Subject: Hydraulic manipulator arm for work vehicles

Hello,

We fit out remotely operated vehicles. One of our customers services valves and cable clamps on the seabed, and needs an underwater hydraulic manipulator arm on the front of each vehicle: six joints and a gripper with parallel jaws. We expect to take six arms a year.

The arm must lift 120 kg at full reach, and reach at least 1.9 m from its slewing axis to the jaw tips. It should slew through at least 100°, swing its upper arm from upright to level, and fold at the elbow by 120° from straight. The three wrist joints need 150° each. Any joint should cross its range in 6 s unloaded. The vehicle may heel 10° while the arm carries its full load. We need 300 N m of twist at the tool, 3 kN of grip at each jaw, and jaws that open to 90 mm.

It works in sea water down to 500 m and stands wet on deck between dives. To keep the vehicle in trim, the arm should weigh no more than 130 kg in air. If the stop button is pressed, or power or the control link is lost, it must hold its load. The crew must be able to change a joint's drive on deck with hand tools.

The vehicle's mounting face has eight M12 bolts, equally spaced on a 236 mm circle, and two 10 mm dowels opposite each other on the same circle, each midway between two bolts. It supplies 210 bar and 19 L/min through a G1/4 port, with a G3/8 return, both to ISO 1179-1. A six-pin connector brings 24 V, CAN and the stop button's line. Our surface controller needs the angle of every joint.

We understand that you machine, grind and fabricate in house, and have suppliers for castings, forgings, mouldings, sheet work, gear cutting, plating, springs and electronics.

Regards,
Vehicle integration team

---

## What 120 kg asks of each joint

The links are 830 mm from shoulder to elbow, 777 mm to the wrist and 408 mm to the jaw tips. With the shoulder 120 mm ahead of the slewing axis, the reach is 2,135 mm. The load hangs mid-jaw, 1.97 m from the shoulder.

I allow 40 kg for the upper arm, 28 for the forearm, 18 for the bend unit and 19 for the hand. The forearm and the bend unit come out about 5 kg lighter each, which leaves room for hoses and oil.

- Shoulder, arm level: 120 × 9.81 × 1.97 = 2.32 kN m, plus about 1.15 for the arm itself, gives 3.47 kN m.
- Elbow: (120 × 1.14 + 28 × 0.43 + 18 × 0.78 + 19 × 1.0) × 9.81 = 1.78 kN m.
- Wrist bend, or roll with the hand sideways: 120 × 9.81 × 0.363 = 427 N m, about 470 with the hand.
- Slewing at 10° of heel: about 3.7 kN m × sin 10° = 650 N m.

With the arm level, I want shoulder and elbow to use about two thirds of the supply pressure, which leaves a third for the valves.

## Choosing how each joint is driven

| Choice | Option | Result |
|---|---|---|
| Wrist | Rack and pinion: a 40 mm piston needs a 17.8 mm pinion radius for 470 N m, and 47 mm of stroke for 150° | Two strokes, the 36 mm pinion, two 20 mm pistons and two 15 mm caps: 200 mm across; loses |
| | **Single vane** | Drum of 158 mm, plus a port boss on the roll unit; output on the axis |
| Elbow | Vane of 132 mm bore | 114 mm chamber and two 46 mm housings: 206 mm wide; loses |
| | One cylinder | Its lever halves at both ends of 120°, so its pin stands 122 mm out and it opens to 603 mm; simpler, but bulky |
| | **Two cylinders in series on a rocker** | Neither exceeds 440 mm; needs one more valve and encoder |
| Valves | All eight at the base | Eight hoses cross the elbow for wrist and grip; loses |
| | **Four at the turret, four in the forearm** | Two feed hoses replace those eight |
| Electronics | Dry box at 500 m (5 N/mm²) | A flat 4 mm roof, 82 mm wide, sees about 0.5 × 5 × 82² / 4² = 1,050 MPa; loses |
| | **Oil-filled box at sea pressure** | Thin walls suffice: 0.6 bar over the sea gives that roof 13 MPa |

## Force available against force needed

All three cylinders have a 56 mm bore and push with 51.7 kN at 210 bar. The elbow's two have a 22 mm rod and pull with 43.7 kN; the shoulder's has a 28 mm rod and pulls with 38.8 kN.

| Axis | Needed | Available |
|---|---|---|
| Base vane, 132/92 × 48 mm | 650 N m | 1,129 N m |
| Shoulder, level, 97 mm lever | 36 kN | 51.7 kN |
| Shoulder, 17° below level, 75 mm lever | about 45 kN | 51.7 kN |
| Elbow, shortest lever 62 mm | 28.6 kN | 43.7 kN |
| Roll and bend, 100/68 × 40 mm | 470 N m | 564 N m |
| Tool roll, 92/66 × 36 mm | 300 N m | 388 N m |
| Grip, 32 mm piston | 3 kN a jaw | 3.75 kN at the weakest opening |

These are stall figures before friction. The shoulder at the bottom of its range and the wrist under full load will move slowly.

The shoulder rod is the one that pushes to lift. Treated as plain rod over its full 529 mm, one of 22 mm would buckle at about 79 kN, against 51.7. Cylinder makers ask for 3.5 times the push, so this rod is 28 mm thick, with its own gland and seals: 79 × (28/22)⁴ = 207 kN, four times the push. A 20 mm cylinder pin in double shear sees 51,700 / (2 × 313) = 83 MPa. Its bending governs, and has yet to be worked out from where the clevis bears.

## Keeping 210 bar inside the drives

Each vane turns on two taper roller bearings. Vane and fixed abutment carry PTFE seals on rubber cushions, so wear is taken up and the seals press before oil pressure arrives. A wrist unit's housings are pushed apart by at most 21 × π/4 × (108.7² − 42²) = 166 kN; eight M10 tie screws, drawn to 30 kN each, hold 240 kN. Bare heads would press on the aluminium with 283 MPa; washers bring that down to 188.

The same 166 kN bends the wrist's end housings. Where the hub seal's groove thins the wall, a plain strip would see 6 × 21 × 13² / 2 / 9.5² = 118 MPa. The oil also pushes 23 mm inside the screws and tilts the outer ring: 166 × 23 / 2π = 608 N m, over 4.9 cm³, gives 124 MPa. Both are about half the yield of 240, but leave out the groove's corner and fatigue. The base unit's ring carries more, 263 × 27.8 / 2π = 1,164 N m. Both sizes must be calculated for this before release, then pressure-cycled. The ring gives about 0.1 mm at the hub, which the cushions, squeezed by 0.4, take up.

Tail cap and gland seal in the cylinder's plain bore, so the gland's thread sees no oil pressure. The barrel is 74 mm square with a 9 mm wall. I estimate 200 MPa at the edges of its oil holes, which needs a pressure-cycle test.

## Links, gripper and sea water

Upper arm and forearm are each a pair of plates, with the cylinders on their centre plane. A box tube joins the upper arm's plates against twist and carries the forearm's supply hoses.

The gripper's piston works inside the tool roll's shaft. It pulls no hose round with the jaws, because the oil crosses through the two end housings. Links keep the jaws parallel; slides would collect grit. A V seat across each jaw locates bars.

A spring-loaded compensator, open to the sea, keeps the oil in valve boxes and bearings slightly above sea pressure. Nine zinc anodes protect the links and cylinders. Their hydrogen can crack hard steel, so the 420 pins, rods and shafts stay at 32 HRC (yield 725 MPa).

## Making six a year

Six sets don't repay forging dies or moulds, so nearly everything is cut from stock.

| Pieces | Material | Process and what it asks |
|---|---|---|
| Arm and forearm plates, cheeks, rocker | Aluminium 6061-T6 | Milled from plate; flat outlines, rounded inner corners |
| Barrels, stators | Aluminium 6061-T6 | Bored, honed, hard anodised; bores open at both ends |
| End housings | Aluminium 6061-T6 | Turned; bearing seat and seal grooves in one chucking |
| Bracket, yoke | Aluminium 6061-T6 | Milled from one block, so their faces stand square |
| Shafts, vanes | Stainless 420 | Turned and hobbed; milled and broached; ground |
| Rods, grip piston | Stainless 420 | Turned, ground, chromed |
| Pins, clevises, tail caps, links, palm | Stainless 420; jaw pins 316 | Turned or milled |
| Fingers | Titanium grade 2 | Milled; bare in sea water |
| Vane and abutment seals | PTFE | Milled from plate |
| Cushions, hose combs | Rubber NBR | Cut from sheet; constant thickness |

Bought parts include eight servo valves, eight lock valves, sixteen pressure sensors, seven absolute encoders, bearings, bushes, seals and fittings.

## Hoses, leads and a safe stop

DN8 hoses feed the turret's valves, DN6 the forearm's and DN4 each drive. From the six-pin connector at the base, one lead runs unbroken to the turret's valve box, and the bus goes on to the forearm's.

The stop button and a watchdog switch on each driver board lie in series with a normally shut isolation valve. If any opens, pressure falls and the lock valves trap the oil in every drive.

## Building and changing units

Each vane unit is closed by its own tie screws and tested on the bench. A spigot centres it on its mount. The base unit goes on the pedestal, then the turret, upper arm and shoulder cylinder. Rocker, forearm and elbow cylinders follow, then the compensator, wrist and hand. The compensation oil is filled under vacuum through one coupling, and the last air leaves by seven vent screws on the vane units and by the top fittings of the valve boxes.

On deck, a drive comes off as a closed unit. The base unit's screws enter from below, so its pedestal must leave the vehicle first. The roll unit's screws are covered by the forearm's bulkhead, so the forearm's front must be taken apart to reach them.

## Check against the brief

- **120 kg at full reach:** the drives suffice before friction; the lift and the structure are to be proof tested.
- **Reach 1.9 m:** met, 2.13 m.
- **Slew 100°:** met, 120°.
- **Upper arm, upright to level:** met, to 17° below level.
- **Elbow fold 120°:** met, about 131°.
- **Wrist joints 150°:** met, 180° each.
- **6 s a sweep:** met by calculation. The slowest are the base (120° at 30°/s, 4 s) and the shoulder (177 mm at 45 mm/s, 3.9 s, 6.7 L/min).
- **10° heel:** met, 1,129 against 650 N m.
- **Twist 300 N m:** 388 N m at stall before friction; to be tested.
- **Grip 3 kN:** 3.75 kN before friction; to be tested.
- **Opening 90 mm:** met, 110 mm.
- **500 m:** to be tested in a pressure chamber.
- **130 kg:** missed. I estimate 136 kg without hoses and oil. The wrist units' four end housings are aluminium, since 316 would add 4 × 0.47 L × (8.0 − 2.7) kg/L = 10 kg. Before release the link plates must be pocketed as far as their stiffness allows, which has to be worked out. They can hardly give the other 6 and the weight of hoses and oil too: can the vehicle be trimmed for what is left?
- **Holding on a stop:** provided for. Vane seals leak a little, so creep under load is to be tested. How much can your customer allow? Beyond that, the vane drives need brakes, which the model lacks.
- **Drive change on deck:** to be tried with the crew; the base and roll drives take the most dismantling. Changing a vane unit also opens the compensation oil, so a way to refill it without a vacuum pump must be found.
- **Mounting, ports, supply, joint angles:** met. Eight 13.5 mm holes and two 10 mm dowel holes lie on 236 mm; the ports are G1/4 and G3/8, the connector has six pins. Moved singly, the elbow draws most, 2 × 5.17 = 10.3 of 19 L/min. Encoders read all six joints.

Two more weak spots remain. 420 resists sea water less well than 316, so it depends on the anodes and on rinsing; the gripper has no anode of its own, and must get one on its palm. Anodes do nothing in air, so whether 420 lasts wet on deck is open: it needs a salt spray test, and a more resistant steel if it pits. Seal grooves and bearing clearances must be checked against the suppliers' tables before cutting.

The model that follows doesn't have the pocketed link plates or the gripper's anode yet.

design.py (build123d, millimetres) builds the pieces and their assembly, and ends with product, the parts list, where each made piece names the folder of its shop programs. Its other words: bodies: what moves as one, the first standing still; joins: how the copies of a body hold; joints: a tree, each at 0 in the pose drawn; stops: copies that meet at the end of a range; loops: pins that close a linkage; springs: their two ends; cables: drawn only; order: each copy with the way it comes from, and how far; show: about six seconds of the product at work; stands: false if it is held, hung or bolted down; mounted: what a wall, door or bench holds; edge: stands at a table's edge; yearly: how many are made in a year; spec: the ratings, loads, sizes and flows of such a product; drives: what moves each axis; tools: tool points with their payload; tolerances: datums, sizes and fits that matter, by piece. Part 1 of 5:

FILE: design.py
"""Servo-hydraulic underwater manipulator: six axes and a parallel gripper."""

import math
from collections import defaultdict
from dataclasses import dataclass
from functools import cache

from build123d import *


X, Y, Z = Vector(1, 0, 0), Vector(0, 1, 0), Vector(0, 0, 1)
NEAR, FAR = -1, 1
LOW = (Align.CENTER, Align.CENTER, Align.MIN)
HIGH = (Align.CENTER, Align.CENTER, Align.MAX)

# Axes
SHOULDER_X, SHOULDER_Z = -120, 360
UPPER_ARM = 830  # shoulder pin to elbow pin
FOREARM = 777  # elbow pin to the wrist's centre
ROLL_AT = 586  # elbow pin to the middle of the roll drum
FOREARM_RISE, ROLL, BEND, TOOL_ROLL, JAW = 24, 28, 13, 2, 27

# Fits, seals and ports
RUN = 0.04  # off the shaft of a running fit
PILOT, FLANGE_PILOT, REGISTER_FIT = 0.1, 0.3, 0.08  # off a spigot; off an output flange, which two dowels locate; off a stator's register
BUSH_FIT, BEARING_FIT, PIN_FIT = 0.04, 0.025, 0.025  # interference
DOWEL_POSITION = 0.025  # the zone in which a dowel's hole lies
DOWEL_SLIP = 0.03  # the oversize reamer for a piece that slides onto two ISO 2338 dowels
LEAD, EDGE = 0.5, 1.5  # chamfers: a lead-in, the edge of a plate
POINT = math.tan(math.radians(20))  # a drill's cone, by its radius
PITCH = {3: 0.5, 4: 0.7, 5: 0.8, 6: 1, 8: 1.25, 10: 1.5, 12: 1.75}
CLEAR = {3: 3.4, 4: 4.5, 5: 5.5, 6: 6.6, 8: 9, 10: 11, 12: 13.5}
HEAD = {3: 5.5, 4: 7, 5: 8.5, 6: 10, 8: 13, 10: 16, 12: 18}
SOCKET = {3: 2.5, 4: 3, 5: 4, 6: 5, 8: 6, 10: 8, 12: 10}
WASHER = {8: (8.4, 15, 1.6), 10: (10.5, 18, 1.6), 12: (13, 20, 2)}  # ISO 7092: bore, outside, thickness
CORD, GROOVE_W, GROOVE_H = 2, 2.7, 1.55  # face O-rings
SMALL_SEAT = (8, 1.15)  # for a 5 x 1.5 O-ring
SPIGOT_GROOVE = 1.6  # depth for an O-ring round a spigot
LIP_SQUEEZE = 0.2
SEAL_LEAD, SEAL_STEP = 3, 2  # the 18 degree cone that eases a seal into its bore, to ISO 3601-2: its length, and how much wider it begins
CHROME = 0.05  # thickness: rods are drawn as they are ground, before plating
VENT_SCREW, VENT_SEAT, VENT_WAY, COVER_VENT = 5, (10, 1), 4, 6  # thread, spot face, drilling and its height in a cover
PORT, PORT_PITCH, PORT_DEPTH, PORT_FACE = 10, 1, 9, 17  # ISO 9974-1 M10 x 1, sealed on its face
FEED_PORT, FEED_PITCH, FEED_DEPTH = 14, 1.5, 11  # ISO 9974-1 M14 x 1.5, for supply and return
READER_PILOT, READER_NOSE, READER_HEAD, READER_H, READER_GRIP, READER_SCREWS = 24, 8, 40, 6, 3.8, (-16, 16)
MAGNET_D, MAGNET_H = 16, 4
GROMMET_D, GROMMET_L = 13, 10  # the hole lets a cable's plug through
FITTING_L, FITTING_NECK, FEED_L, ELBOW_Z, ELBOW_L, PENETRATOR_L, PUSH_IN_L = 26, 18, 38, 9, 24, 15, 20

# Links
ARM_IN, ARM_T = 38, 16  # upper arm plates
ARM_OUT = ARM_IN + ARM_T
FORK_IN, FORK_T = ARM_OUT + 2.2, 18  # forearm plates and turret cheeks
FORK_OUT = FORK_IN + FORK_T
EYE_W, EYE_GAP = 26, 27
ROCKER_OUT = ARM_IN - 2.2
MAIN_PIN, MAIN_BUSH, PIN, PIN_BUSH = 30, 34, 20, 23
MAIN_FLAT, MAIN_KEEPER_T, MAIN_KEEPER_SCREWS = 11, 8, (37, 61)
PIN_FLAT, KEEPER_T, KEEPER_SCREWS = 7, 5, ((27, -8), (27, 8))
KEEPER_SINK, ARM_SINK, KEEPER_POCKET, SLIM_POCKET = 6, 4, (63, 40), (61, 35)
CLEVIS_R, CLEVIS_BACK, CLEVIS_SLOT, CLEVIS_SPIGOT = 24, 44, 28, (26, 11.8)
SPACER_D = 28
ENCODER_GAP = 1.5
ENCODER_FOOT, ENCODER_DOWELS, ENCODER_RISE = (131, 145), (118, 158), FORK_OUT - ARM_OUT + ENCODER_GAP
# Pins as (x, z): the turret's from the base, the upper arm's from the shoulder, the others from the elbow
ANCHOR, ANCHOR_WAY = (SHOULDER_X - 52, SHOULDER_Z - 95), -40
LIFT_PIN, LIFT_WAY = (-76, 430), 78
TAIL_PIN, TAIL_WAY = (82, UPPER_ARM - 393), -90
ROCKER_LOW, ROCKER_HIGH = (91, -6), (2, 116)
EAR_PIN = (-383, 78)
FORE_SPACER = (-205, -30)  # below the hoses, and 30 clear of the upper arm with the elbow folded
SPINE_FOOT, SPINE_LEAN, SPINE_L = (13, 80), 2, 660  # it leans, to pass between the two cylinders
SPINE_W, SPINE_STOCK, SPINE_WALL = 60, 80, 6
SPINE_SCREWS = [(x, z) for x in (-19, 19) for z in (12, 105, 330, 555, 648)]
SPINE_DOWEL, SPINE_DOWELS = 10, [(0, z) for x, z in SPINE_SCREWS if x > 0 and z != SPINE_L / 2]
WEB_X, WEB_T, WEB_Z = -91, 16, (UPPER_ARM - 146, UPPER_ARM - 83)
WEB_SCREWS = [(WEB_X + WEB_T / 2, z) for z in (WEB_Z[0] + 14, WEB_Z[1] - 14)]
HUB_SCREWS, HUB_DOWELS = ((36, 12), (14, 44)), ((25, -6), (-5, 27))
NIPPLE_AT = (24, (EYE_GAP / 2 + ROCKER_OUT) / 2, 149)
GREASE_WAY, GREASE_WELL, GREASE_AT = 3, 7, 19  # the nipple's drilling, the well that it feeds, and how far that lies from the upper pin
CLEATS, CLEAT_SIZE, CLEAT_LEADS = ((-21, 330), (-21, 560)), (48, 18, 14), 14
SUPPLY_HOSE, FEED_HOSE, HOSE, TUBE, LEAD_D, WIRE = 14, 11, 9, 5, 5, 1  # the hoses are DN8, DN6 and DN4
HOSE_SLOT, COMB_T = (146, 20, 6.5), 6
FRONT, BULKHEAD_T, BULKHEAD_H = -452, 24, 68
BULKHEAD_SCREWS, BULKHEAD_DOWELS = (-41, 0, 41), (-57, 57)
TUBE_D, TUBE_BORE, TUBE_CIRCLE, TUBE_WAY = 148, 72, 92, 30
SKIRT_TOP, SKIRT_BOTTOM, SKIRT_SLOPE = -66, -97, 20
SLOTS, SLOT_FIRST, SLOT_PITCH, SLOT_W = 5, -402, 26, 6
NAME_AT, NAME_SIZE, NAME_T, NAME_EDGE = (-338, 4), (188, 64), 2, 1
NAME_SCREWS = [(x, z) for x in (-84, 84) for z in (-21, 21)]
ANODE_ARM, ANODE_CHEEK, ANODE_FOREARM, ANODE_ROCKER = (10, 260), (40, 290), (-150, 0), (50, 58)
ANODE_BLOCK, ANODE_BRACKET, ANODE_YOKE, ANODE_SEAT = 52, 45, -58, 6

# Base and turret
FOOT_D, FOOT_T, FOOT_CIRCLE, PEDESTAL_H = 270, 18, 236, 50
FLOOR_L, FLOOR_T, FLOOR_STEP = 180, 26, 3
CHEEK_SCREWS, CHEEK_DOWELS = (-72, -44, 44, 72), (-26, 26)
INLET_X, INLET_W, INLET_H = (126, 186), 90, 46
INLET_TONGUE, INLET_SCREWS = (98, 56, 19), ((112, -16), (112, 16))  # its tip, width and height: it lies between two of the vehicle's bolts
INLET_WAYS = (160, 16, FOOT_T + 14, FOOT_T + 29)  # x and y of the passages, their lower and upper height
CONNECTOR_AT, CONNECTOR_SCREWS = (22, FOOT_T + 36), (-12, 12)
CAN_D, CAN_BORE, CAN_H, CAN_TOP, CAN_FLANGE, CAN_RIM, CAN_RING, COIL_H = 46, 40, 77, 13, 52, 8, 45, 46  # round the isolation valve's coil
CAN_SCREWS, CAN_PORTS, COIL_LEADS = [(x, y) for x in (-21, 21) for y in (-21, 21)], (-11, 11), {"plus": -1.5, "minus": 1.5}
TURRET_PACK, FORE_PACK, CABLE_WAYS = (177, 335), (-335, -18), 49  # the turret's pack hangs behind the floor, where its cover comes off downward

# Valve pack
PACK_L, PACK_T = 176, 34
STATIONS = (-54, -18, 18, 54)
VALVE_PORT, VALVE_BOLTS = 5.95, [(x, y) for x in (-11.9, 11.9) for y in (-13.1, 13.1)]  # ISO 10372 size 01
WORK_PORT, GALLERY_Y, GALLERY_Z = 9, 13.5, -18
FEED_WAY, FEED_SLANT, FEED_SPOT = 3, 23, (3.5, 2.5)  # from a valve down to a gallery; it starts on a spot face that lies square to the drill
LOCK_H, VALVE_FOOT, VALVE_H = 16, 12, 32
PACK_SCREWS = (-33, 33)
BOX, BOX_WALL, BOX_H, BOX_RIM, BOX_R = (156, 82), 4, 70, 8, 11
BOX_SCREWS = [(x, y) for x in (-75, -25, 25, 75) for y in (-50, 50)]
PENETRATORS = [*[(22 * k, 35) for k in range(-3, 4)], (-72, -35), (72, -35)]
WORK_PORTS = [x + side * WORK_PORT for x in STATIONS for side in (-1, 1)]
BOARD, BOARD_T, BOARD_H, BOARD_CORNER, BOARD_HOLE = (140, 68), 1.6, 50, 6, 3.2
BOARD_POSTS = [(x, y) for x in (-36, 36) for y in (-29, 29)]
VALVE_PLUGS, SENSOR_PLUGS = ([(x, y) for x in STATIONS] for y in (-28, 28))
BUS_PLUGS, ENCODER_PLUGS, ISOLATION_PLUG, PLUG_H = [(60, 16), (44, 16)], [(-61, 16), (-48, 16), (-36, 16), (-24, 0)], (0, 28), 4.3

# Cylinders, along z from the tail pin
TAIL, CAP_T, CAP_SPIGOT, CAP_RING, LUG_ROOT = 44, 10, 7, 3.6, 4
BORE, BARREL_W, BARREL_EDGE = 56, 74, 7
TAIL_SCREWS = [(x, y) for x in (-28, 28) for y in (-28, 28)]
GLAND_T, GLAND_THREAD, GLAND_GRIP, GLAND_RING, GLAND_SPIGOT = 12, 60, 11.5, 18.5, 25  # thread, O-ring and spigot from the barrel's head
ROD, EYE_L, EYE_R = 22, 46, 21
ROD_THREAD, ROD_RUN_OUT, ROD_END, ROD_TIP = 16, 3, 19, (13, 5)
PISTON_HEEL, PISTON_NOSE, PISTON_PILOT = (30, 8), (42, 10), 8  # the bosses on which it bottoms, and the rod's seat in the front one
PISTON_BACK, PISTON_FRONT = CAP_SPIGOT + 2, GLAND_SPIGOT + 1  # how near it comes to the barrel's ends
TAIL_OIL, HEAD_OIL = (10, 10), (0, -23.5)  # the oil holes as (y, z) from their ends of the barrel, both in its full wall
BLOCK_W, BLOCK_H, LID_T, PIPE_X, PIPE_SEAT = 60, 28, 7, 10, 8
VALVE_BLOCK_L, HEAD_BLOCK, BLOCK_PORTS = 72, (-34, -4), (11.5, 53)
VALVE_BLOCK_SCREWS, HEAD_BLOCK_SCREWS = ([(y, z) for y in (-24, 24) for z in row] for row in ((25, 40), HEAD_OIL[1:]))
SWING_SCREWS, SWING_DOWELS = ([(-24, z) for z in pair] for pair in ((83, 95), (71, 107)))  # of the rocker encoder's arm

# Compensator
SHELL_D, SHELL_BORE, SHELL_L, NOSE_L, NOSE_D, SHELL_ROOM = 80, 66, 222, 127, 24, 214
SHELL_Y, SHELL_FOOT = -100, UPPER_ARM - 419
VENT_D, VENT_MOUTH, VENT_PITCH, VENT_ROWS, VENT_TOPS = 13, 14.8, 40, 4, (193, 205)
POT_W, POT_H, POT_BORE, POT_SEAT, POT_STROKE, POT_PISTON = 104, 110, 70, 16, 56, 22
POT_SCREWS = [(x, z) for x in (-43, 43) for z in (-14, -66)]
POT_PORTS, FILL_PORT = (-12, 12), (24, -12)
POT_FILL = 28  # how far the piston stands above the floor
SPRING_D, SPRING_WIRE, SPRING_SEAT = 62, 5, 18
STAY_L, STAY_GRIP, STAY_HOLE, STAY_ROOM, STAY_DEPTH = 355, 11, 11, 17, 76  # the rod that keeps the spring captive

# Wrist
LEG_IN, LEG_T, YOKE_T, LEG_R, BRACKET_T = 82, 22, 23, 56, 28
YOKE_ARM_T, YOKE_OIL = 26, -16
CAP_SIZE, CAP_SCREWS, CAP_GRIP, CAP_WAY = (68, 42), ((0, -26), (0, 26)), 7, 20
PORT_CLOCK, BLEED_Z = 45, 18.5  # the ports' angle on the base, bend and tool units; the bleed valve's height
NECK_D, NECK_AT, NECK_CIRCLE = 106, 22, 84
NECK_DOWELS = (135, 315)
RED_T, RING_D = 11, 138
ROLL_BOSS = (124, 50)

# Gripper, along z from the middle of the tool roll's chamber
PALM_T, PIVOT_Z, PIVOT_IN, PIVOT_OUT = 9, 92, 16, 50
CHEEK_IN, CHEEK_OUT, CHEEK_END, CHEEK_TOP = 9, 26, 61.5, PIVOT_Z + 16
LINK_L, LINK_T, LINK_Y = 68, 10, CHEEK_OUT + 0.2
DRIVE_L, DRIVE_T, CROSS_X, CROSS_H, CROSS_TOP, CROSS_WEB = 59, 8, 44, 16, 30, 11
JAW_PIN, PIN_SEAT, CROSS_PIN, CROSS_SEAT, JAW_BUSH_WALL = 12, 11.5, 10, 9, 1
JAW_FACE, JAW_L, JAW_OPEN = 13, 90, 50
VEE_Z, VEE_W, VEE_DEPTH, JAW_GROOVES = 42, 28, 8, (20, 64, 72, 80)  # the seat for handles and bars
GRIP_BORE, GRIP_ROD, GRIP_FLOOR, GRIP_GLAND, GRIP_PISTON, GRIP_REACH, GRIP_THREAD, GRIP_SOCKET = 32, 16, -32, 31, 14, 91, 16, 6
GRIP_TOP, GRIP_SEAT, GRIP_FLANGE = 21, GRIP_BORE + SEAL_STEP, (40, 5)  # the end of the piston's bore; the gland's seat and the room for its flange

PRESSURE = 21  # N/mm2
PUSH, PULL = (PRESSURE * math.pi / 4 * (BORE**2 - d**2) for d in (0, ROD))


@dataclass(frozen=True)
class Barrel:
    """A cylinder's square body, the length of its piston and the thickness of its rod."""

    length: float
    piston: float
    rod: int

    stroke = property(lambda b: b.length - PISTON_BACK - b.piston - PISTON_FRONT)


# Fully out, guide strip and gland bush stay more than stroke / 20 + bore / 2 apart. The shoulder's cylinder pushes there, so its piston is longer by a stop collar, and its rod is thicker against buckling.
ELBOW_BARREL, SHOULDER_BARREL = Barrel(168, 23, ROD), Barrel(247, 35, 28)
BARRELS = {"Elbow": ELBOW_BARREL, "Shoulder": SHOULDER_BARREL}
RODS = {"Short": ("Elbow", 291), "Long": ("Elbow", 330), "Shoulder": ("Shoulder", 352)}  # its barrel; pin to pin, retracted


@dataclass(frozen=True)
class Seal:
    """A moving seal's groove, and the cord of its rubber."""

    deep: float
    wide: float
    cord: float


SLIPPER, SLIM_SLIPPER = Seal(3.75, 3.2, 2.62), Seal(2.45, 2.2, 1.78)  # ISO 7425 grooves for PTFE rings on O-rings, which take all working pressure
LIP_RING, WIPER = Seal(2.3, 3, 2.62), Seal(3, 3.2, 3)  # these part the oil from the sea


@dataclass(frozen=True)
class Bearing:
    """A taper roller bearing."""

    number: int
    bore: float
    outside: float
    width: float
    cup: float
    grams: float
    cage: tuple  # the room that it needs behind the cup: diameter, depth


@dataclass(frozen=True)
class VaneUnit:
    """A single-vane actuator along z, its chamber about z = 0, its ports at -x, its output at +z. The inside is"""

    hub: float
    bore: float
    width: float
    swing: float  # either way from the middle
    wall: float
    length: float  # of an end housing
    outside: float
    band: float
    register: float
    tie_circle: float
    tie_angles: tuple
    tie: int
    tie_length: float
    tie_seat: float  # what the rear housing keeps under the heads
    front: Bearing
    rear: Bearing
    nut: tuple  # thread, pitch, outside, height
    teeth: int  # of the spline
    collar: float
    web: float
    cover: float
    flange: float
    flange_circle: float
    flange_screw: int
    flange_angles: tuple
    dowel_angles: tuple
    dowel: tuple  # of the abutment: diameter, length
    vent: float  # the angle of the screw that lets the air out of the rear bearing
    drain: float = 0  # the angle of the way that joins both bearings to the compensator
    seal: Seal = SLIPPER

    half = property(lambda u: u.width / 2)
    end = property(lambda u: u.half + u.length)
    front_track = property(lambda u: u.front.bore - 2)  # where the shaft seals run
    rear_track = property(lambda u: u.rear.bore + 2)
    spline = property(lambda u: (SPLINE_MODULE * (u.teeth + 2), 1 - u.half, u.half - 10))  # outside, start, end
    shoulder = property(lambda u: u.half + u.wall + u.front.width)
    back = property(lambda u: u.half + u.wall + u.rear.width)
    tail = property(lambda u: round(u.back + u.nut[3] + 1))
    room = property(lambda u: u.tail + ENCODER_GAP - u.end)  # the nut's room in the piece behind
    under = property(lambda u: u.end + u.web + 1)  # the flange's back
    face = property(lambda u: u.end + u.cover + 1 + FLANGE_SEAT)
    torque = property(lambda u: round(PRESSURE * u.width * (u.bore**2 - u.hub**2) / 8000))  # N m


LIP, FLANGE_SEAT, SPIGOT = 2, 2, 2
SPLINE_MODULE, SPLINE_ANGLE, SPLINE_PLAY = 1, 20, 0.03
VANE_W, VANE_FILLET, VANE_PLAY, TIP_PLAY, OVERRUN = 22, 5.5, 0.06, 0.15, 1.5  # the vane meets the abutment OVERRUN past its range
VANE_GROOVE, SEAL_T, SEAL_H, CUSHION_T, CUSHION_H, CUSHION_SQUEEZE = 6.05, 6, 2.5, 5, 2.5, 0.4
HUB_SEAL, HUB_SEAL_LAP = 3, 1  # its section; how far the vane's seal reaches over it
ABUTMENT_LAND, ABUTMENT_RELIEF, STATOR_PORT, STATOR_FLAT = 6, 2, 10, 42
EIGHT, TEN = tuple(22.5 + 45 * k for k in range(8)), tuple(35 * k - 157.5 for k in range(10))  # both leave the same room for the ports
BASE = VaneUnit(hub=92, bore=132, width=48, swing=60, wall=18, length=46, outside=190, band=196, register=180, tie_circle=162, tie_angles=TEN, tie=12, tie_length=150, tie_seat=30,
                front=Bearing(32014, 70, 110, 25, 19, 840, (98, 5)), rear=Bearing(30212, 60, 110, 23.75, 19, 880, (96, 4)), nut=(60, 2, 80, 11), teeth=65, collar=84, web=9, cover=28,
                flange=136, flange_circle=104, flange_screw=12, flange_angles=tuple(15 + 60 * k for k in range(6)), dowel_angles=(165, 345), dowel=(8, 65), vent=0)
WRIST = VaneUnit(hub=68, bore=100, width=40, swing=90, wall=16, length=40, outside=149, band=158, register=141, tie_circle=126, tie_angles=EIGHT, tie=10, tie_length=130, tie_seat=28,
                 front=Bearing(32010, 50, 80, 20, 15.5, 370, (72, 4)), rear=Bearing(30208, 40, 80, 19.75, 16, 420, (69, 3.5)), nut=(40, 1.5, 58, 9), teeth=45, collar=60, web=9, cover=26,
                 flange=104, flange_circle=84, flange_screw=8, flange_angles=EIGHT, dowel_angles=(0, 180), dowel=(8, 55), vent=180)
TOOL = VaneUnit(hub=66, bore=92, width=36, swing=90, wall=19, length=35, outside=130, band=131, register=125, tie_circle=112, tie_angles=TEN, tie=8, tie_length=100, tie_seat=10.5,
                front=Bearing(32910, 50, 72, 15, 12, 190, (65, 3)), rear=Bearing(32908, 40, 62, 15, 12, 160, (56, 3)), nut=(35, 1.5, 52, 8), teeth=45, collar=60, web=6, cover=6 + RED_T,
                flange=96, flange_circle=82, flange_screw=8, flange_angles=(20, 70, 135, 200, 250, 315), dowel_angles=(102, 282), dowel=(6, 50), vent=-35, drain=-35, seal=SLIM_SLIPPER)
UNITS = {"Base": BASE, "Drum": WRIST, "Tool": TOOL}
# Each closed unit is screwed to its mount between the tie screws, wherever no oil way crosses
BASE_MOUNT, ROLL_MOUNT, BEND_MOUNT = (35, 70, 105, 140, 180, 255, 290, 325), (0, 45, 135, 180, 225, 315), (0, 90, 180, 225, 270, 315)
MOUNT_GRIP, MOUNT_DOWEL = 18, 11
BASE_TURN = 180 + PORT_CLOCK
DRUM_FLATS, DRUM_ACROSS = 12, 146
UNION_Z, UNION_GROOVE, UNION_PORT, UNION_SEALS, UNION_FRONT = 8.4, (1.6, 2.5), 11, (3.5, 11.1), 255  # the gripper's oil crosses the tool roll in both walls
BLANKS = (140, 105, 70)  # accessory holes round the tool stator
FLOOR_Z = PEDESTAL_H + BASE.end + BASE.face - FLANGE_SEAT
TUBE_L = ROLL_AT - WRIST.end + FRONT
TOOL_AT = LEG_IN + YOKE_T + TOOL.end
PALM_Z = TOOL.face - FLANGE_SEAT
YOKE_Z = FLANGE_SEAT - WRIST.face


def polar(radius, angle, z=0):
    return Vector(radius * math.cos(math.radians(angle)), radius * math.sin(math.radians(angle)), z)


def circle(diameter, angles, z=0):
    return [polar(diameter / 2, angle, z) for angle in angles]


def side_points(y, points):
    return [Vector(x, y, z) for x, z in points]


def turned_about(centre, angle, points):
    c, s = math.cos(math.radians(angle)), math.sin(math.radians(angle))
    return [(centre[0] + x * c - z * s, centre[1] + x * s + z * c) for x, z in points]


def outline(*points):
    """A flat figure through corners (x, y) or (x, y, radius)."""
    with BuildSketch() as figure:
        Polygon(*[p[:2] for p in points], align=None)
        for p in points:
            if len(p) > 2:
                fillet(figure.vertices().sort_by_distance((*p[:2], 0))[0], p[2])
    return figure.sketch


def half_section(*points):
    """The half section of a round piece through corners (diameter, z) or (diameter, z, chamfer)."""
    corners = []
    for before, p, after in zip([points[-1], *points], points, [*points[1:], points[0]]):
        here = Vector(p[0] / 2, p[1])
        corners += [here + (Vector(q[0] / 2, q[1]) - here).normalized() * p[2] for q in (before, after)] if len(p) > 2 else [here]
    return Plane.XZ * outline(*[(c.X, c.Y) for c in corners])


def groove(surface, root, start, end):
    return [(surface, start), (root, start), (root, end), (surface, end)]


def seal_groove(seal, surface, root, start, way=1):
    """Corners of a moving seal's groove that begins at z = start; way is -1 where the section runs downward."""
    return groove(surface, root, *(start, start + seal.wide)[::way])


def spigot_groove(bore, middle):
    """Corners of an O-ring's groove round a spigot."""
    return groove(bore - PILOT, bore - 2 * SPIGOT_GROOVE, middle - GROOVE_W / 2, middle + GROOVE_W / 2)


def side_plane(y):
    """The plane at y, with x to the right and z up; it extrudes toward -y."""
    return Plane.XZ.offset(-y)


def outer_edges(piece, way):
    """The outline of the flat face that stands farthest along way."""
    return piece.faces().filter_by(Plane((0, 0, 0), z_dir=way)).sort_by(Axis((0, 0, 0), way))[-1].outer_wire().edges()


@dataclass(frozen=True)
class Drilling:
    """A hole, measured down from its mouth."""

    d: float
    depth: float
    kind: str = "drill"  # drill, flat, ream, bore or tap
    through: bool = False
    pitch: float = 0
    sink: tuple = None  # counterbore: diameter, depth
    cone: float = 0  # countersink
    way: tuple = None  # a smaller drilling that goes on: diameter, depth

    @property
    def core(self):
        return round((self.d - self.pitch) * 20) / 20 if self.kind == "tap" else round(self.d - 0.2, 1) if self.kind == "ream" else self.d

    @property
    def drilled(self):
        return self.depth + (0 if self.through else {"tap": 2.5 * self.pitch, "ream": 1}.get(self.kind, 0))

    def corners(self):
        top = self.sink[1] if self.sink else 0
        mouth = self.cone or self.d + 2 * LEAD * (self.kind in ("ream", "bore"))
        out = [(0, 0), *([(self.sink[0], 0), self.sink] if self.sink else []), (mouth, top), (self.d, top + (mouth - self.d) / 2), (self.d, self.depth)]
        if self.through or self.kind in ("flat", "bore"):
            out += [(0, self.depth)]
        else:
            small, far = self.way or (0, 0)
            out += [(self.core, self.depth), (self.core, self.drilled), (small, self.drilled + (self.core - small) / 2 * POINT)]
            out += [(small, far), (0, far + small / 2 * POINT)] if small else []
        return [(d, -z) for k, (d, z) in enumerate(out) if k == 0 or (d, z) != out[k - 1]]


def tapped(d, depth, pitch=0, **more):
    return Drilling(d, depth, "tap", pitch=pitch or PITCH[d], **more)


def clearance(d, depth, sunk=0):
    return Drilling(CLEAR[d], depth, through=True, sink=(HEAD[d] + 1, sunk) if sunk else None)


def reamed(d, depth, through=False):
    return Drilling(d, depth, "ream" if d <= 25 else "bore", through)


def port(way=None, face=0):
    return tapped(PORT, PORT_DEPTH + face, PORT_PITCH, way=way, sink=(PORT_FACE, face) if face else None)


def feed_port(depth):
    return tapped(FEED_PORT, FEED_DEPTH, FEED_PITCH, way=(8, depth))


@cache
def drill_body(hole):
    with BuildPart() as body:
        revolve(half_section(*hole.corners()), Axis.Z)
    return body.part


def holes(hole, out, *mouths):
    """Cuts the hole at each mouth of the piece being built; out points away from the metal."""
    add([Plane(mouth, z_dir=out).location * drill_body(hole) for mouth in mouths], mode=Mode.SUBTRACT)


def broach(section, start, end):
    """Cuts the section along z, in a hole of the piece being built."""
    with BuildPart() as tool:
        extrude(Plane.XY.offset(start) * section, end - start, Z)
    add(tool.part, mode=Mode.SUBTRACT)


def face_groove(mean, floor):
    """The section of a face O-ring's groove, from z = floor up."""
    return half_section((mean - GROOVE_W, floor), (mean + GROOVE_W, floor), (mean + GROOVE_W, floor + GROOVE_H), (mean - GROOVE_W, floor + GROOVE_H))


def magnet_seat(out, mouth):
    holes(tapped(6, MAGNET_H + 9, sink=(MAGNET_D + 2, MAGNET_H)), out, mouth)


def reader_seat(out, mouth, across=Y):
    """A pilot bore and two screws, which set the way of the reader's lead."""
    holes(reamed(READER_PILOT, READER_NOSE, through=True), out, mouth)
    holes(tapped(3, 5.2), out, *[Vector(mouth) + across * at for at in READER_SCREWS])


def side_port(out, mouth, depth, offset, d=4):
    """A spot-faced port whose drilling runs on a little to one side."""
    holes(port(face=1), out, mouth)
    holes(Drilling(d, depth - 11), out, Vector(mouth) + offset - out * 11)


def vent(mouth, radius=None):
    """The seat of a vent screw on a round piece; its drilling runs in as far as that radius."""
    out = Vector(mouth.X, mouth.Y)
    holes(tapped(VENT_SCREW, 8.5, sink=VENT_SEAT, way=radius and (VENT_WAY, out.length - radius)), out.normalized(), mouth)


# Vane actuators


def housing_seals(u):
    """Where the shaft seals' grooves begin in an end housing."""
    return UNION_SEALS if u is TOOL else (5,)


def stator_ring(u):
    """Mean diameter of the O-ring between an end housing and the stator."""
    return u.bore + 6


def abutment_dowels(u, z=0, sides=(1, -1)):
    return circle((u.hub + u.bore) / 2 - ABUTMENT_RELIEF, [side * angle for side in sides for angle in (u.swing + 33, 163)], z)


def mount_dowel(u, z, turn=lambda angle: angle):
    """The spigot centres a unit. One dowel clocks it, and the screws' grip carries its torque."""
    return polar(u.rear.outside / 2 + 12, turn(MOUNT_DOWEL), z)


def rear_vent(u):
    """In the rear housing, level with the floor of the cage's room. The tool roll's is in its stator, and is turned to the top with the drain way."""
    return polar(u.band / 2, u.vent) if u is TOOL else polar((DRUM_ACROSS if u is WRIST else u.outside) / 2, u.vent, u.wall - u.rear.cage[1])


def cover_vent(u):
    return polar((u.outside - 5) / 2, 180, COVER_VENT)


def drain_way(u, bearing, angle):
    """From the stator's face, and on at 45 degrees to the top of the bearing's seat."""
    run, top = (u.tie_circle - bearing.outside) / 2, u.wall + bearing.cup - 0.5
    out = (Z - polar(1, angle)).normalized()
    holes(Drilling(4, top - run + 2, sink=SMALL_SEAT), -Z, polar(u.tie_circle / 2, angle))
    holes(Drilling(3.5, round(run * math.sqrt(2)) + 2), out, polar(bearing.outside / 2, angle, top) + out * 2)


def end_housing(u, rear=False, mount=()):
    bearing, track = (u.rear, u.rear_track) if rear else (u.front, u.front_track)
    bore, seat, tight, neck = track + 0.2, bearing.outside, bearing.outside - BEARING_FIT, rear and u is TOOL
    (cage, room), (deep, wide), step, register = bearing.cage, UNION_GROOVE, LIP + 0.2, u.register - REGISTER_FIT
    grooves = [(track + 2 * u.seal.deep, z, z + u.seal.wide) for z in housing_seals(u)] + [(track + 2 * deep, UNION_Z - wide / 2, UNION_Z + wide / 2)] * (u is TOOL)
    rim = [(u.outside, NECK_AT, 1), (NECK_D, NECK_AT), (NECK_D, u.length, LEAD)] if neck else [(u.outside, u.length, LEAD)]
    heads = (WASHER[u.tie][1] + 0.5, u.length - u.tie_seat)
    with BuildPart() as housing:
        revolve(half_section((bore, 0, 0.3), (register, 0, LEAD), (register, step), (u.outside, step), *rim, (tight, u.length, LEAD), (tight, u.wall), (cage, u.wall), (cage, u.wall - room),
                             (bore, u.wall - room, LEAD), *[p for root, low, high in sorted(grooves, key=lambda g: -g[1]) for p in groove(bore, root, high, low)]), Axis.Z)
        revolve(half_section((u.hub - 2 * HUB_SEAL, 0), (u.hub, 0), (u.hub, HUB_SEAL), (u.hub - 2 * HUB_SEAL, HUB_SEAL)), Axis.Z, mode=Mode.SUBTRACT)  # wholly under the hub
        revolve(face_groove(stator_ring(u), 0), Axis.Z, mode=Mode.SUBTRACT)
        revolve(face_groove(seat + 6, u.length - GROOVE_H), Axis.Z, mode=Mode.SUBTRACT)
        if u is WRIST:
            with BuildSketch():
                RegularPolygon(DRUM_ACROSS / 2, DRUM_FLATS, major_radius=False, rotation=180 / DRUM_FLATS)
            extrude(amount=u.length, mode=Mode.INTERSECT)
        holes(Drilling(CLEAR[u.tie], u.length, through=True, sink=heads if rear else None), Z, *circle(u.tie_circle, u.tie_angles, u.length))
        holes(reamed(u.dowel[0], (u.dowel[1] - u.width) / 2 + 0.5), -Z, *abutment_dowels(u))
        drain_way(u, bearing, -u.drain if rear else u.drain)
        if mount:
            holes(tapped(u.tie, 24 if u is BASE else 18), Z, *circle(u.tie_circle, [-angle for angle in mount], u.length))
            holes(reamed(6, 8), Z, mount_dowel(u, u.length, lambda angle: -angle))
            vent(rear_vent(u), cage / 2 - 1)
        if u is TOOL:
            union = 180 if rear else UNION_FRONT
            side_port(polar(1, union), polar(u.outside / 2, union, UNION_PORT), (u.outside - track - 2) / 2, Z * (UNION_Z - UNION_PORT), 3.3)
        if neck:
            holes(tapped(8, 13), Z, *circle(NECK_CIRCLE, (0, 90, 180, 270), u.length))
            holes(reamed(6 + DOWEL_SLIP, 9), Z, *circle(NECK_CIRCLE, NECK_DOWELS, u.length))
    return housing.part


def make_base_front_housing():
    return end_housing(BASE)


def make_base_rear_housing():
    return end_housing(BASE, rear=True, mount=BASE_MOUNT)


def make_drum_front_housing():
    return end_housing(WRIST)


def make_drum_rear_housing():
    return end_housing(WRIST, rear=True, mount=sorted({*ROLL_MOUNT, *BEND_MOUNT}))


def make_tool_front_housing():
    return end_housing(TOOL)


def make_tool_rear_housing():
    return end_housing(TOOL, rear=True)


def stator_flat(u):
    return round(math.sqrt(u.band**2 - STATOR_FLAT**2) / 2)


def stator(u, boss=False):
    """The bore is honed, and its edges stay sharp, to close on the seals' corners; it goes over the seals through a fitting cone."""
    top, reach = u.half + LIP, ROLL_BOSS[0] if boss else stator_flat(u)
    with BuildPart() as ring:
        if boss:
            with BuildSketch(Plane.XY.offset(-top)) as plan:
                Circle(u.band / 2)
                RectangleRounded(reach, ROLL_BOSS[1], 4, align=(Align.MAX, Align.CENTER))
                fillet([v for v in plan.vertices() if -reach + 10 < v.X < 0], 11)
            extrude(amount=2 * top)
            with Locations((0, 0, u.half), Location((0, 0, -u.half), (180, 0, 0))):
                Cylinder(u.register / 2, LIP, align=LOW, mode=Mode.SUBTRACT)
            holes(Drilling(u.bore, u.width, "bore", True, cone=u.bore), Z, (0, 0, u.half))
        else:
            revolve(half_section((u.bore, -u.half), (u.register, -u.half), (u.register, -top), (u.band, -top, 1), (u.band, top, 1), (u.register, top), (u.register, u.half), (u.bore, u.half)), Axis.Z)
            with Locations((-reach, 0, 0)):
                Box(10, u.band, 2 * top, align=(Align.MAX, Align.CENTER, Align.CENTER), mode=Mode.SUBTRACT)
        holes(clearance(u.tie, u.width), Z, *circle(u.tie_circle, u.tie_angles, u.half))
        holes(Drilling(4, u.width, through=True), Z, polar(u.tie_circle / 2, u.drain, u.half))
        holes(port((6.5, reach - u.bore / 2 + 3)), -X, (-reach, -STATOR_PORT, 0), (-reach, STATOR_PORT, 0))
        if u is TOOL:
            vent(rear_vent(u))
            for angle in BLANKS:
                holes(tapped(6, 12, cone=13.6), polar(1, angle), polar(u.band / 2, angle))
    return ring.part


def make_base_stator():
    return stator(BASE)


def make_roll_stator():
    return stator(WRIST, boss=True)


def make_bend_stator():
    return stator(WRIST)


def make_tool_stator():
    return stator(TOOL)


def cover_seal(u):
    return (u.web - LIP_RING.wide) / 2


def front_cover(u):
    bore, seat = u.collar + 0.2, u.front.outside
    rim = [(RING_D, 0, 1), (RING_D, u.web)] if u is TOOL else [(u.outside - 5, 0), (u.outside - 5, u.cover, 3), (u.flange + 2, u.cover), (u.flange + 2, u.web)]
    with BuildPart() as cover:
        revolve(half_section((bore, 0), (seat - 5, 0), (seat - 5, -SPIGOT), (seat - PILOT, -SPIGOT, LEAD), (seat - PILOT, 0), *rim, (bore, u.web, LEAD),
                             *seal_groove(LIP_RING, bore, u.collar + 2 * LIP_RING.deep, cover_seal(u), -1)), Axis.Z)
        if u is TOOL:
            holes(clearance(u.tie, u.web), Z, *circle(u.tie_circle, u.tie_angles, u.web))
        else:
            holes(tapped(u.tie, u.cover, through=True), Z, *circle(u.tie_circle, u.tie_angles, u.cover))
            holes(Drilling(3, COVER_VENT), -Z, (4.5 - seat / 2, 0, 0))  # from the top of the front bearing's room to its vent
            vent(cover_vent(u), seat / 2 - 5.5)
    return cover.part


def make_base_cover():
    return front_cover(BASE)


def make_drum_cover():
    return front_cover(WRIST)


def make_tool_cover():
    return front_cover(TOOL)


def make_red_ring():
    """The nut ring of the tool roll's tie screws."""
    with BuildPart() as ring:
        revolve(half_section((TOOL.flange + 2, 0), (RING_D + 1, 0, LEAD), (RING_D + 1, RED_T, LEAD), (TOOL.flange + 2, RED_T, LEAD)), Axis.Z)
        holes(tapped(TOOL.tie, RED_T, through=True), Z, *circle(TOOL.tie_circle, TOOL.tie_angles, RED_T))
    return ring.part


def spline_flank(u, play=0):
    """Root, middle and tip of an involute tooth's flank, as (radius, angle from the tooth's middle)."""
    pitch, lean = SPLINE_MODULE * u.teeth / 2, math.radians(SPLINE_ANGLE)
    radii = (pitch - 1.25 * SPLINE_MODULE, pitch - 0.25 * SPLINE_MODULE, pitch + SPLINE_MODULE + play / 2)
    leans = [math.acos(pitch * math.cos(lean) / radius) for radius in radii]
    return [(radius, math.degrees((math.pi * SPLINE_MODULE / 2 + play) / (2 * pitch) + math.tan(lean) - lean - math.tan(a) + a)) for radius, a in zip(radii, leans)]


def spline_section(u, play=0):
    flank, step = spline_flank(u, play), 360 / u.teeth
    rising, falling = ([polar(radius, side * angle) for radius, angle in flank] for side in (-1, 1))
    with BuildSketch() as section:
        with BuildLine(mode=Mode.PRIVATE) as tooth:
            ThreePointArc(*rising)
            ThreePointArc(rising[-1], polar(flank[-1][0], 0), falling[-1])
            ThreePointArc(*falling[::-1])
            ThreePointArc(falling[0], polar(flank[0][0], step / 2), rising[0].rotate(Axis.Z, step))
        make_face([edge.rotate(Axis.Z, k * step) for k in range(u.teeth) for edge in tooth.edges()])
    return section.sketch


def shaft_steps(u):
    """Rear bearing seat, both seal tracks, front bearing seat and collar, as (diameter, start, end): each piece passes freely over those before its own."""
    inside = u.half + u.wall - 0.5
    return [(u.rear.bore + BEARING_FIT, 1 - round(u.back), -inside), (u.rear_track, -inside, u.spline[1]), (u.front_track, u.half + 0.5, inside), (u.front.bore + BEARING_FIT, inside, u.shoulder), (u.collar, u.shoulder, u.under)]


def grip_cylinder():
    """Corners of the bore in the tool shaft, from its mouth down. It is wider as far as the front oil hole, so the piston's seal passes that edge untouched; the cones' edges are polished round."""
    rim, ledge = GRIP_FLANGE[0], TOOL.face - GRIP_FLANGE[1]
    return [(rim, TOOL.face, LEAD), (rim, ledge), (GRIP_SEAT + SEAL_STEP, ledge), (GRIP_SEAT, ledge - SEAL_LEAD), (GRIP_SEAT, GRIP_TOP + SEAL_LEAD), (GRIP_BORE, GRIP_TOP), (GRIP_BORE, GRIP_FLOOR), (0, GRIP_FLOOR)]


def vane_shaft(u):
    thread, pitch = u.nut[:2]
    tip, start, end = u.spline
    steps = [[(d, low + 1.5) if k in (1, 3) else (d, low, LEAD if k == 2 else 1), (d, high)] for k, (d, low, high) in enumerate(shaft_steps(u))]  # the two small steps are cones
    relief = steps[0][0][1]
    grip = grip_cylinder() if u is TOOL else [(0, u.face)]
    with BuildPart() as shaft:
        revolve(half_section((0, -u.tail), (thread, -u.tail, pitch), *groove(thread, thread - 1.6 * pitch, relief - 3, relief)[:3], *steps[0], *steps[1], (tip, start), (tip, end), (u.rear_track, end), (u.rear_track, u.half + 0.5),
                             *steps[2], *steps[3], *steps[4], (u.flange - FLANGE_PILOT, u.under, LEAD), (u.flange - FLANGE_PILOT, u.face, LEAD), *grip), Axis.Z)
        with BuildSketch(Plane.XY.offset(start)):
            Circle(tip / 2 + 1)
            add(spline_section(u), mode=Mode.SUBTRACT)
        extrude(amount=end - start, mode=Mode.SUBTRACT)
        holes(tapped(u.flange_screw, u.face - u.under, through=True), Z, *circle(u.flange_circle, u.flange_angles, u.face))
        holes(reamed(8, 8), Z, *circle(u.flange_circle, u.dowel_angles, u.face))
        magnet_seat(-Z, (0, 0, -u.tail))
        if u is TOOL:
            holes(Drilling(3, 10), X, (u.rear_track / 2, 0, -u.half - UNION_Z), (u.front_track / 2, 0, u.half + UNION_Z))
    return shaft.part


def make_base_shaft():
    return vane_shaft(BASE)


def make_drum_shaft():
    return vane_shaft(WRIST)


def make_tool_shaft():
    return vane_shaft(TOOL)


def seal_root(u):
    return u.hub / 2 - HUB_SEAL_LAP


def seal_tip(u):
    """Both edges of a seal's face bear on the bore."""
    return round(math.sqrt(u.bore**2 - SEAL_T**2) / 2 + 0.02, 2)


def vane(u):
    """Hub and wing in one piece, splined to the shaft and centred on its tips; a groove round the wing takes its seal."""
    top, deep = u.half - VANE_PLAY, SEAL_H + CUSHION_H
    with BuildPart() as wing:
        with BuildSketch(Plane.XY.offset(-top)) as plan:
            Rectangle(u.bore, VANE_W, align=(Align.MIN, Align.CENTER))
            Circle(u.bore / 2 - TIP_PLAY, mode=Mode.INTERSECT)
            Circle(u.hub / 2)
            fillet([v for v in plan.vertices() if 0 < v.X < u.hub / 2 - 0.5], VANE_FILLET)
        extrude(amount=2 * top)
        extrude(side_plane(0) * seal_outline(seal_root(u), u.bore / 2, u.half, deep), VANE_GROOVE / 2, both=True, mode=Mode.SUBTRACT)
        holes(reamed(SPLINE_MODULE * (u.teeth - 2), 2 * top, through=True), Z, (0, 0, top))
        broach(spline_section(u, SPLINE_PLAY), -u.half, u.half)
    return wing.part


def make_base_vane():
    return vane(BASE)


def make_drum_vane():
    return vane(WRIST)


def make_tool_vane():
    return vane(TOOL)


def abutment(u):
    """One of two halves, dowelled to both end housings. They hold their seal between them, and their far ends stop the vane; oil comes in along their relieved backs."""
    top, inner, outer = u.half - VANE_PLAY, u.hub / 2 + TIP_PLAY, u.bore / 2 - REGISTER_FIT
    back, stop, root = outer - ABUTMENT_RELIEF, u.swing + OVERRUN, u.hub / 2 + VANE_FILLET

    def off(distance, radius):
        return math.degrees(math.asin(distance / radius))

    land = 180 - off(ABUTMENT_LAND, outer)
    arcs = [(outer, 180 - off(VANE_GROOVE / 2, outer), land), (back, land - 90 + off(back, outer), stop + off(VANE_W / 2, back)), (inner, stop + off(VANE_W / 2 + VANE_FILLET, root), 180 - off(VANE_GROOVE / 2, inner))]
    with BuildPart() as block:
        with BuildSketch(Plane.XY.offset(-top)):
            with BuildLine():
                lip, spine, hollow = [ThreePointArc(*circle(2 * radius, (start, (start + end) / 2, end))) for radius, start, end in arcs]
                Line(lip @ 1, spine @ 0)
                Polyline(spine @ 1, polar(root - 1, stop + off(VANE_W / 2, root - 1)), hollow @ 0)
                Line(hollow @ 1, lip @ 0)
            make_face()
        extrude(amount=2 * top)
        holes(reamed(u.dowel[0], 2 * top, through=True), Z, *abutment_dowels(u, top, (1,)))
    return block.part


def make_base_abutment():
    return abutment(BASE)


def make_drum_abutment():
    return abutment(WRIST)


def make_tool_abutment():
    return abutment(TOOL)


def seal_outline(root, tip, half, deep, radius=0):
    """A U that is open toward the hub."""
    corner = (radius,) if radius else ()
    return outline((root, -half), (tip, -half), (tip, half), (root, half), (root, half - deep), (tip - deep, half - deep, *corner), (tip - deep, deep - half, *corner), (root, deep - half))


def vane_seal(u):
    """The sliding face of the vane's seal: it fills the groove's width, and its legs end on the hub seals."""
    with BuildPart() as seal:
        extrude(seal_outline(seal_root(u), seal_tip(u), u.half, SEAL_H, SEAL_H), SEAL_T, Z)
    return seal.part


def make_base_vane_seal():
    return vane_seal(BASE)


def make_drum_vane_seal():
    return vane_seal(WRIST)


def make_tool_vane_seal():
    return vane_seal(TOOL)


def vane_cushion(u):
    """Lies still under the vane's seal and presses it out; it is cut over size, toward the groove's floor and ends."""
    root, tip, half, deep = seal_root(u) - CUSHION_SQUEEZE, seal_tip(u) - SEAL_H, u.half - SEAL_H, CUSHION_H + CUSHION_SQUEEZE
    with BuildPart() as cushion:
        extrude(seal_outline(root, tip, half, deep), CUSHION_T, Z)
        fillet(cushion.edges().filter_by(Axis.Z).group_by(Axis.X)[-1], SEAL_H)
    return cushion.part


def make_base_vane_cushion():
    return vane_cushion(BASE)


def make_drum_vane_cushion():
    return vane_cushion(WRIST)


def make_tool_vane_cushion():
    return vane_cushion(TOOL)


def seal_window(u, grow=0):
    with BuildSketch() as window:
        with Locations(((seal_tip(u) + u.hub / 2) / 2, 0)):
            RectangleRounded(seal_tip(u) - u.hub / 2 - 2 * (SEAL_H - grow), u.width - 2 * (SEAL_H - grow), SEAL_H + grow)
    return window.sketch


def abutment_seal(u):
    """An endless frame that bears on the hub, the bore and both end housings."""
    with BuildPart() as seal:
        with Locations((u.hub / 2, 0)):
            Box(seal_tip(u) - u.hub / 2, u.width, SEAL_T, align=(Align.MIN, Align.CENTER, Align.MIN))
        extrude(seal_window(u), SEAL_T, Z, mode=Mode.SUBTRACT)
    return seal.part


def make_base_abutment_seal():
    return abutment_seal(BASE)


def make_drum_abutment_seal():
    return abutment_seal(WRIST)


def make_tool_abutment_seal():
    return abutment_seal(TOOL)


def abutment_cushion(u):
    """Cut over size, it fills the frame and spreads it; the oil's pressure on its side spreads it further."""
    with BuildPart() as cushion:
        extrude(seal_window(u, CUSHION_SQUEEZE), CUSHION_T, Z)
    return cushion.part


def make_base_abutment_cushion():
    return abutment_cushion(BASE)


def make_drum_abutment_cushion():
    return abutment_cushion(WRIST)


def make_tool_abutment_cushion():
    return abutment_cushion(TOOL)


def mount_spigot(u, top):
    """Corners of the spigot and the nut's room on the piece that carries a vane unit, from the outside in."""
    seat = u.rear.outside - PILOT
    return [(seat, top), (seat, top + SPIGOT, LEAD), (u.nut[2] + 3, top + SPIGOT), (u.nut[2] + 3, top - u.room)]


# Base and turret


def from_base(angle):
    """An angle on the base unit, as it lies on the pedestal and the turret."""
    return angle + BASE_TURN


def make_pedestal():
    wall = PEDESTAL_H - BASE.room - READER_NOSE
    with BuildPart() as pedestal:
        revolve(half_section((0, wall), (100, wall), (100, 0, LEAD), (FOOT_D, 0, 1), (FOOT_D, FOOT_T, 1), (BASE.outside, FOOT_T), (BASE.outside, PEDESTAL_H, 1), *mount_spigot(BASE, PEDESTAL_H), (0, PEDESTAL_H - BASE.room)), Axis.Z)
        Box(FOOT_D, 12, 11, align=(Align.MIN, Align.CENTER, Align.MIN), mode=Mode.SUBTRACT)  # the encoder cable's way
        reader_seat(-Z, (0, 0, wall))
        holes(Drilling(CLEAR[12], PEDESTAL_H, through=True, sink=(WASHER[12][1] + 1, PEDESTAL_H - MOUNT_GRIP)), -Z, *circle(BASE.tie_circle, map(from_base, BASE_MOUNT)))
        holes(reamed(6, 8), Z, mount_dowel(BASE, PEDESTAL_H, from_base))
        holes(clearance(12, FOOT_T), -Z, *circle(FOOT_CIRCLE, EIGHT))  # the vehicle's face: eight M12 and two dowels
        holes(reamed(10, 12), -Z, *circle(FOOT_CIRCLE, (90, 270)))
        holes(tapped(8, 13), Z, *[(x, y, FOOT_T) for x, y in INLET_SCREWS])
        holes(port((5, 57), 1), Y, (0, BASE.outside / 2, PEDESTAL_H - 8))
    return pedestal.part

def make_inlet_block():
    """Supply and return from the vehicle; the isolation valve stands in the supply. The base connector's lead passes straight through."""
    x, y, low, high = INLET_WAYS
    (front, rear), top, half = INLET_X, FOOT_T + INLET_H, INLET_W / 2
    tip, tongue, thick = INLET_TONGUE
    side = [(tip, tongue / 2, 5), (front, tongue / 2, 11), (front, half, 5), (rear, half, 5)]
    with BuildPart() as block:
        extrude(Plane.XY.offset(FOOT_T) * outline(*[(a, -b, r) for a, b, r in side], *side[::-1]), thick, Z)
        with BuildSketch(Plane.XY.offset(FOOT_T)):
            with Locations(((front + rear) / 2, 0)):
                RectangleRounded(rear - front, INLET_W, 5)
        extrude(amount=INLET_H)
        holes(clearance(8, thick), Z, *[(*p, FOOT_T + thick) for p in INLET_SCREWS])
        holes(tapped(20, 9, 1.5, way=(12, top - low + 2)), Z, (x, -y, top))
        holes(tapped(4, 9), Z, *[(x + dx, dy - y, top) for dx, dy in CAN_SCREWS])
        holes(tapped(13.16, 12, 1.337, way=(8, rear - x)), X, (rear, -y, low))  # supply port, ISO 1179-1 G1/4
        holes(tapped(16.66, 12, 1.337, way=(10, rear - x + 4)), X, (rear, y, low))  # return port, ISO 1179-1 G3/8
        holes(feed_port(half - y), -Y, (x, -half, high))
        holes(feed_port(half - y), Y, (x, half, low))
        holes(Drilling(GROMMET_D, rear - front, through=True), X, (rear, *CONNECTOR_AT))
        holes(tapped(3, 7), X, *[(rear, CONNECTOR_AT[0] + at, CONNECTOR_AT[1]) for at in CONNECTOR_SCREWS])
    return block.part


def make_valve_can():
    """Keeps the isolation valve's coil and leads in compensated oil, so its walls carry no sea pressure; both ports are at its top."""
    with BuildPart() as can:
        with BuildSketch():
            RectangleRounded(CAN_FLANGE, CAN_FLANGE, 5)
        extrude(amount=CAN_RIM)
        Cylinder(CAN_D / 2, CAN_H, align=LOW)
        Cylinder(CAN_BORE / 2, CAN_H - CAN_TOP, align=LOW, mode=Mode.SUBTRACT)
        revolve(face_groove(CAN_RING, 0), Axis.Z, mode=Mode.SUBTRACT)
        holes(clearance(4, CAN_RIM), -Z, *[(x, y, 0) for x, y in CAN_SCREWS])
        holes(port((6, CAN_TOP + 1)), Z, *[(x, 0, CAN_H) for x in CAN_PORTS])
    return can.part


def mate_flange(u, out, face, thickness, turn):
    """Screw and dowel holes of a piece that sits on an output flange; turn takes a point of the flange into the piece."""
    holes(clearance(u.flange_screw, thickness - FLANGE_SEAT, u.flange_screw + 1), out, *[turn(p) + face + out * thickness for p in circle(u.flange_circle, u.flange_angles)])
    holes(reamed(8 + DOWEL_SLIP, 9), -out, *[turn(p) + face + out * FLANGE_SEAT for p in circle(u.flange_circle, u.dowel_angles)])


def make_turret_floor():
    with BuildPart() as floor:
        with BuildSketch():
            RectangleRounded(FLOOR_L, 2 * FORK_OUT + 12, 10)
        extrude(amount=FLOOR_T - FLOOR_STEP)
        Box(FLOOR_L, 2 * FORK_IN, FLOOR_T, align=LOW)
        Cylinder(BASE.flange / 2, FLANGE_SEAT, align=LOW, mode=Mode.SUBTRACT)
        holes(clearance(12, FLOOR_T - FLANGE_SEAT, 6), Z, *circle(BASE.flange_circle, map(from_base, BASE.flange_angles), FLOOR_T))
        holes(reamed(8 + DOWEL_SLIP, 9), -Z, *circle(BASE.flange_circle, map(from_base, BASE.dowel_angles), FLANGE_SEAT))
        holes(reamed(8, 8), Z, *[(x, side * (FORK_IN + FORK_T / 2), FLOOR_T - FLOOR_STEP) for x in CHEEK_DOWELS for side in (NEAR, FAR)])
        holes(clearance(10, FLOOR_T - FLOOR_STEP, 11), -Z, *[(x, side * (FORK_IN + FORK_T / 2), 0) for x in CHEEK_SCREWS for side in (NEAR, FAR)])
    return floor.part


def keeper_pocket(y, depth, pin, way, size=KEEPER_POCKET):
    """The sketch of a pocket round a cylinder pin's head and its keeper, in a near face."""
    length, width = size
    with BuildSketch() as pocket:
        with Locations(turned_about(pin, way, [(length / 2 - 17, 0)])):
            RectangleRounded(length, width, 15, rotation=way)
    return side_plane(y + depth) * pocket.sketch


def clevis_holes(side, outer, thickness, sink, pin, way):
    """The seat of a clevis's spigot in a side plate, with its two screws."""
    y = side * (outer - sink * (side == NEAR))
    depth = thickness - sink * (side == NEAR)
    holes(reamed(CLEVIS_SPIGOT[0], depth, through=True), Y * side, *side_points(y, [pin]))
    holes(clearance(6, depth, 0 if side == NEAR else thickness - 11), Y * side, *side_points(y, turned_about(pin, way, KEEPER_SCREWS)))


def main_pin_holes(side, pin, way):
    holes(reamed(MAIN_PIN, FORK_T, through=True), Y * side, *side_points(side * FORK_OUT, [pin]))
    if side == NEAR:
        holes(tapped(6, 12), -Y, *side_points(-FORK_OUT, turned_about(pin, way, [(x, 0) for x in MAIN_KEEPER_SCREWS])))


def turret_cheek(side):
    foot, out = FLOOR_Z + FLOOR_T - FLOOR_STEP, side * FORK_OUT
    with BuildPart() as cheek:
        extrude(side_plane(side * (FORK_IN + FORK_T / 2)) * outline((-100, foot, 11), (92, foot, 10), (112, 318, 24), (226, 334, 12), (226, 372, 12), (-40, 372, 40), (-110, 422, 44), (-172, 382, 44), (-208, 262, 30), (-160, 208, 26), (-116, 208, 12)),
                FORK_T / 2, both=True)
        chamfer(outer_edges(cheek, Y) + outer_edges(cheek, -Y), LEAD)
        if side == NEAR:
            extrude(keeper_pocket(out, KEEPER_SINK, ANCHOR, ANCHOR_WAY), KEEPER_SINK, -Y, mode=Mode.SUBTRACT)
            holes(tapped(8, 12), -Y, *side_points(out, [ANODE_CHEEK]))
        main_pin_holes(side, (SHOULDER_X, SHOULDER_Z), -35)
        clevis_holes(side, FORK_OUT, FORK_T, KEEPER_SINK, ANCHOR, ANCHOR_WAY)
        holes(clearance(8, FORK_T, 9), Y * side, *side_points(out, [(TURRET_PACK[0] + x, TURRET_PACK[1] + PACK_T / 2) for x in PACK_SCREWS]))
        holes(tapped(10, 21), -Z, *[(x, side * (FORK_IN + FORK_T / 2), foot) for x in CHEEK_SCREWS])
        holes(reamed(8 + DOWEL_SLIP, 9), -Z, *[(x, side * (FORK_IN + FORK_T / 2), foot) for x in CHEEK_DOWELS])
    return cheek.part


def make_near_cheek():
    return turret_cheek(NEAR)


def make_far_cheek():
    return turret_cheek(FAR)


# Valve pack


def box_seal_path(grow=0):
    with BuildSketch() as path:
        RectangleRounded(BOX[0] + 5.5 + 2 * grow, BOX[1] + 5.5 + 2 * grow, BOX_R + 2.75 + grow)
    return path.sketch


def make_manifold():
    """Four valve stations on z = 0, supply and return galleries along x, the working ports underneath."""
    with BuildPart() as manifold:
        Box(PACK_L, 2 * FORK_IN, PACK_T, align=HIGH)
        extrude(box_seal_path(GROOVE_W / 2) - box_seal_path(-GROOVE_W / 2), GROOVE_H, -Z, mode=Mode.SUBTRACT)
        for end in (-1, 1):
            holes(feed_port(PACK_L / 2 + 1), X * end, *[(end * PACK_L / 2, side * GALLERY_Y, GALLERY_Z) for side in (-1, 1)])
        for side in (-1, 1):
            slant = Z.rotate(Axis.X, side * FEED_SLANT)
            holes(Drilling(FEED_WAY, round(-GALLERY_Z / slant.Z), sink=FEED_SPOT), slant, *[slant + (x, side * VALVE_PORT, 0) for x in STATIONS])
        holes(Drilling(3.5, PACK_T - 10), Z, *[(x + side * VALVE_PORT, 0, 0) for x in STATIONS for side in (-1, 1)])
        holes(port(), -Z, *[(x, 0, -PACK_T) for x in WORK_PORTS])
        holes(port((6, PACK_T + 1)), -Z, *[(x, y, -PACK_T) for x, y in PENETRATORS])
        holes(tapped(4, 9), Z, *[(x + dx, dy, 0) for x in STATIONS for dx, dy in VALVE_BOLTS], *[(x, y, 0) for x, y in BOX_SCREWS])
        holes(tapped(3, 7), Z, *[(x, y, 0) for x, y in BOARD_POSTS])
        for side in (-1, 1):
            holes(tapped(8, 18), Y * side, *[(x, side * FORK_IN, -PACK_T / 2) for x in PACK_SCREWS])
    return manifold.part


def make_valve_cover():
    """Filled with compensated oil, so its walls carry no sea pressure."""
    with BuildPart() as cover:
        with BuildSketch():
            RectangleRounded(PACK_L, 2 * FORK_IN - 2, 8)
        extrude(amount=BOX_RIM)
        with BuildSketch():
            RectangleRounded(BOX[0] + 2 * BOX_WALL, BOX[1] + 2 * BOX_WALL, BOX_R + BOX_WALL)
        extrude(amount=BOX_H)
        with BuildSketch():
            RectangleRounded(*BOX, BOX_R)
        extrude(amount=BOX_H - BOX_WALL, mode=Mode.SUBTRACT)
        holes(clearance(4, BOX_RIM), -Z, *[(x, y, 0) for x, y in BOX_SCREWS])
    return cover.part


def make_driver_board():
    with BuildPart() as board:
        with BuildSketch():
            RectangleRounded(*BOARD, BOARD_CORNER)
            with Locations(BOARD_POSTS):
                Circle(BOARD_HOLE / 2, mode=Mode.SUBTRACT)
        extrude(amount=BOARD_T)
    return board.part


# Upper arm, rocker and forearm


def on_spine(points):
    return turned_about(SPINE_FOOT, SPINE_LEAN, points)
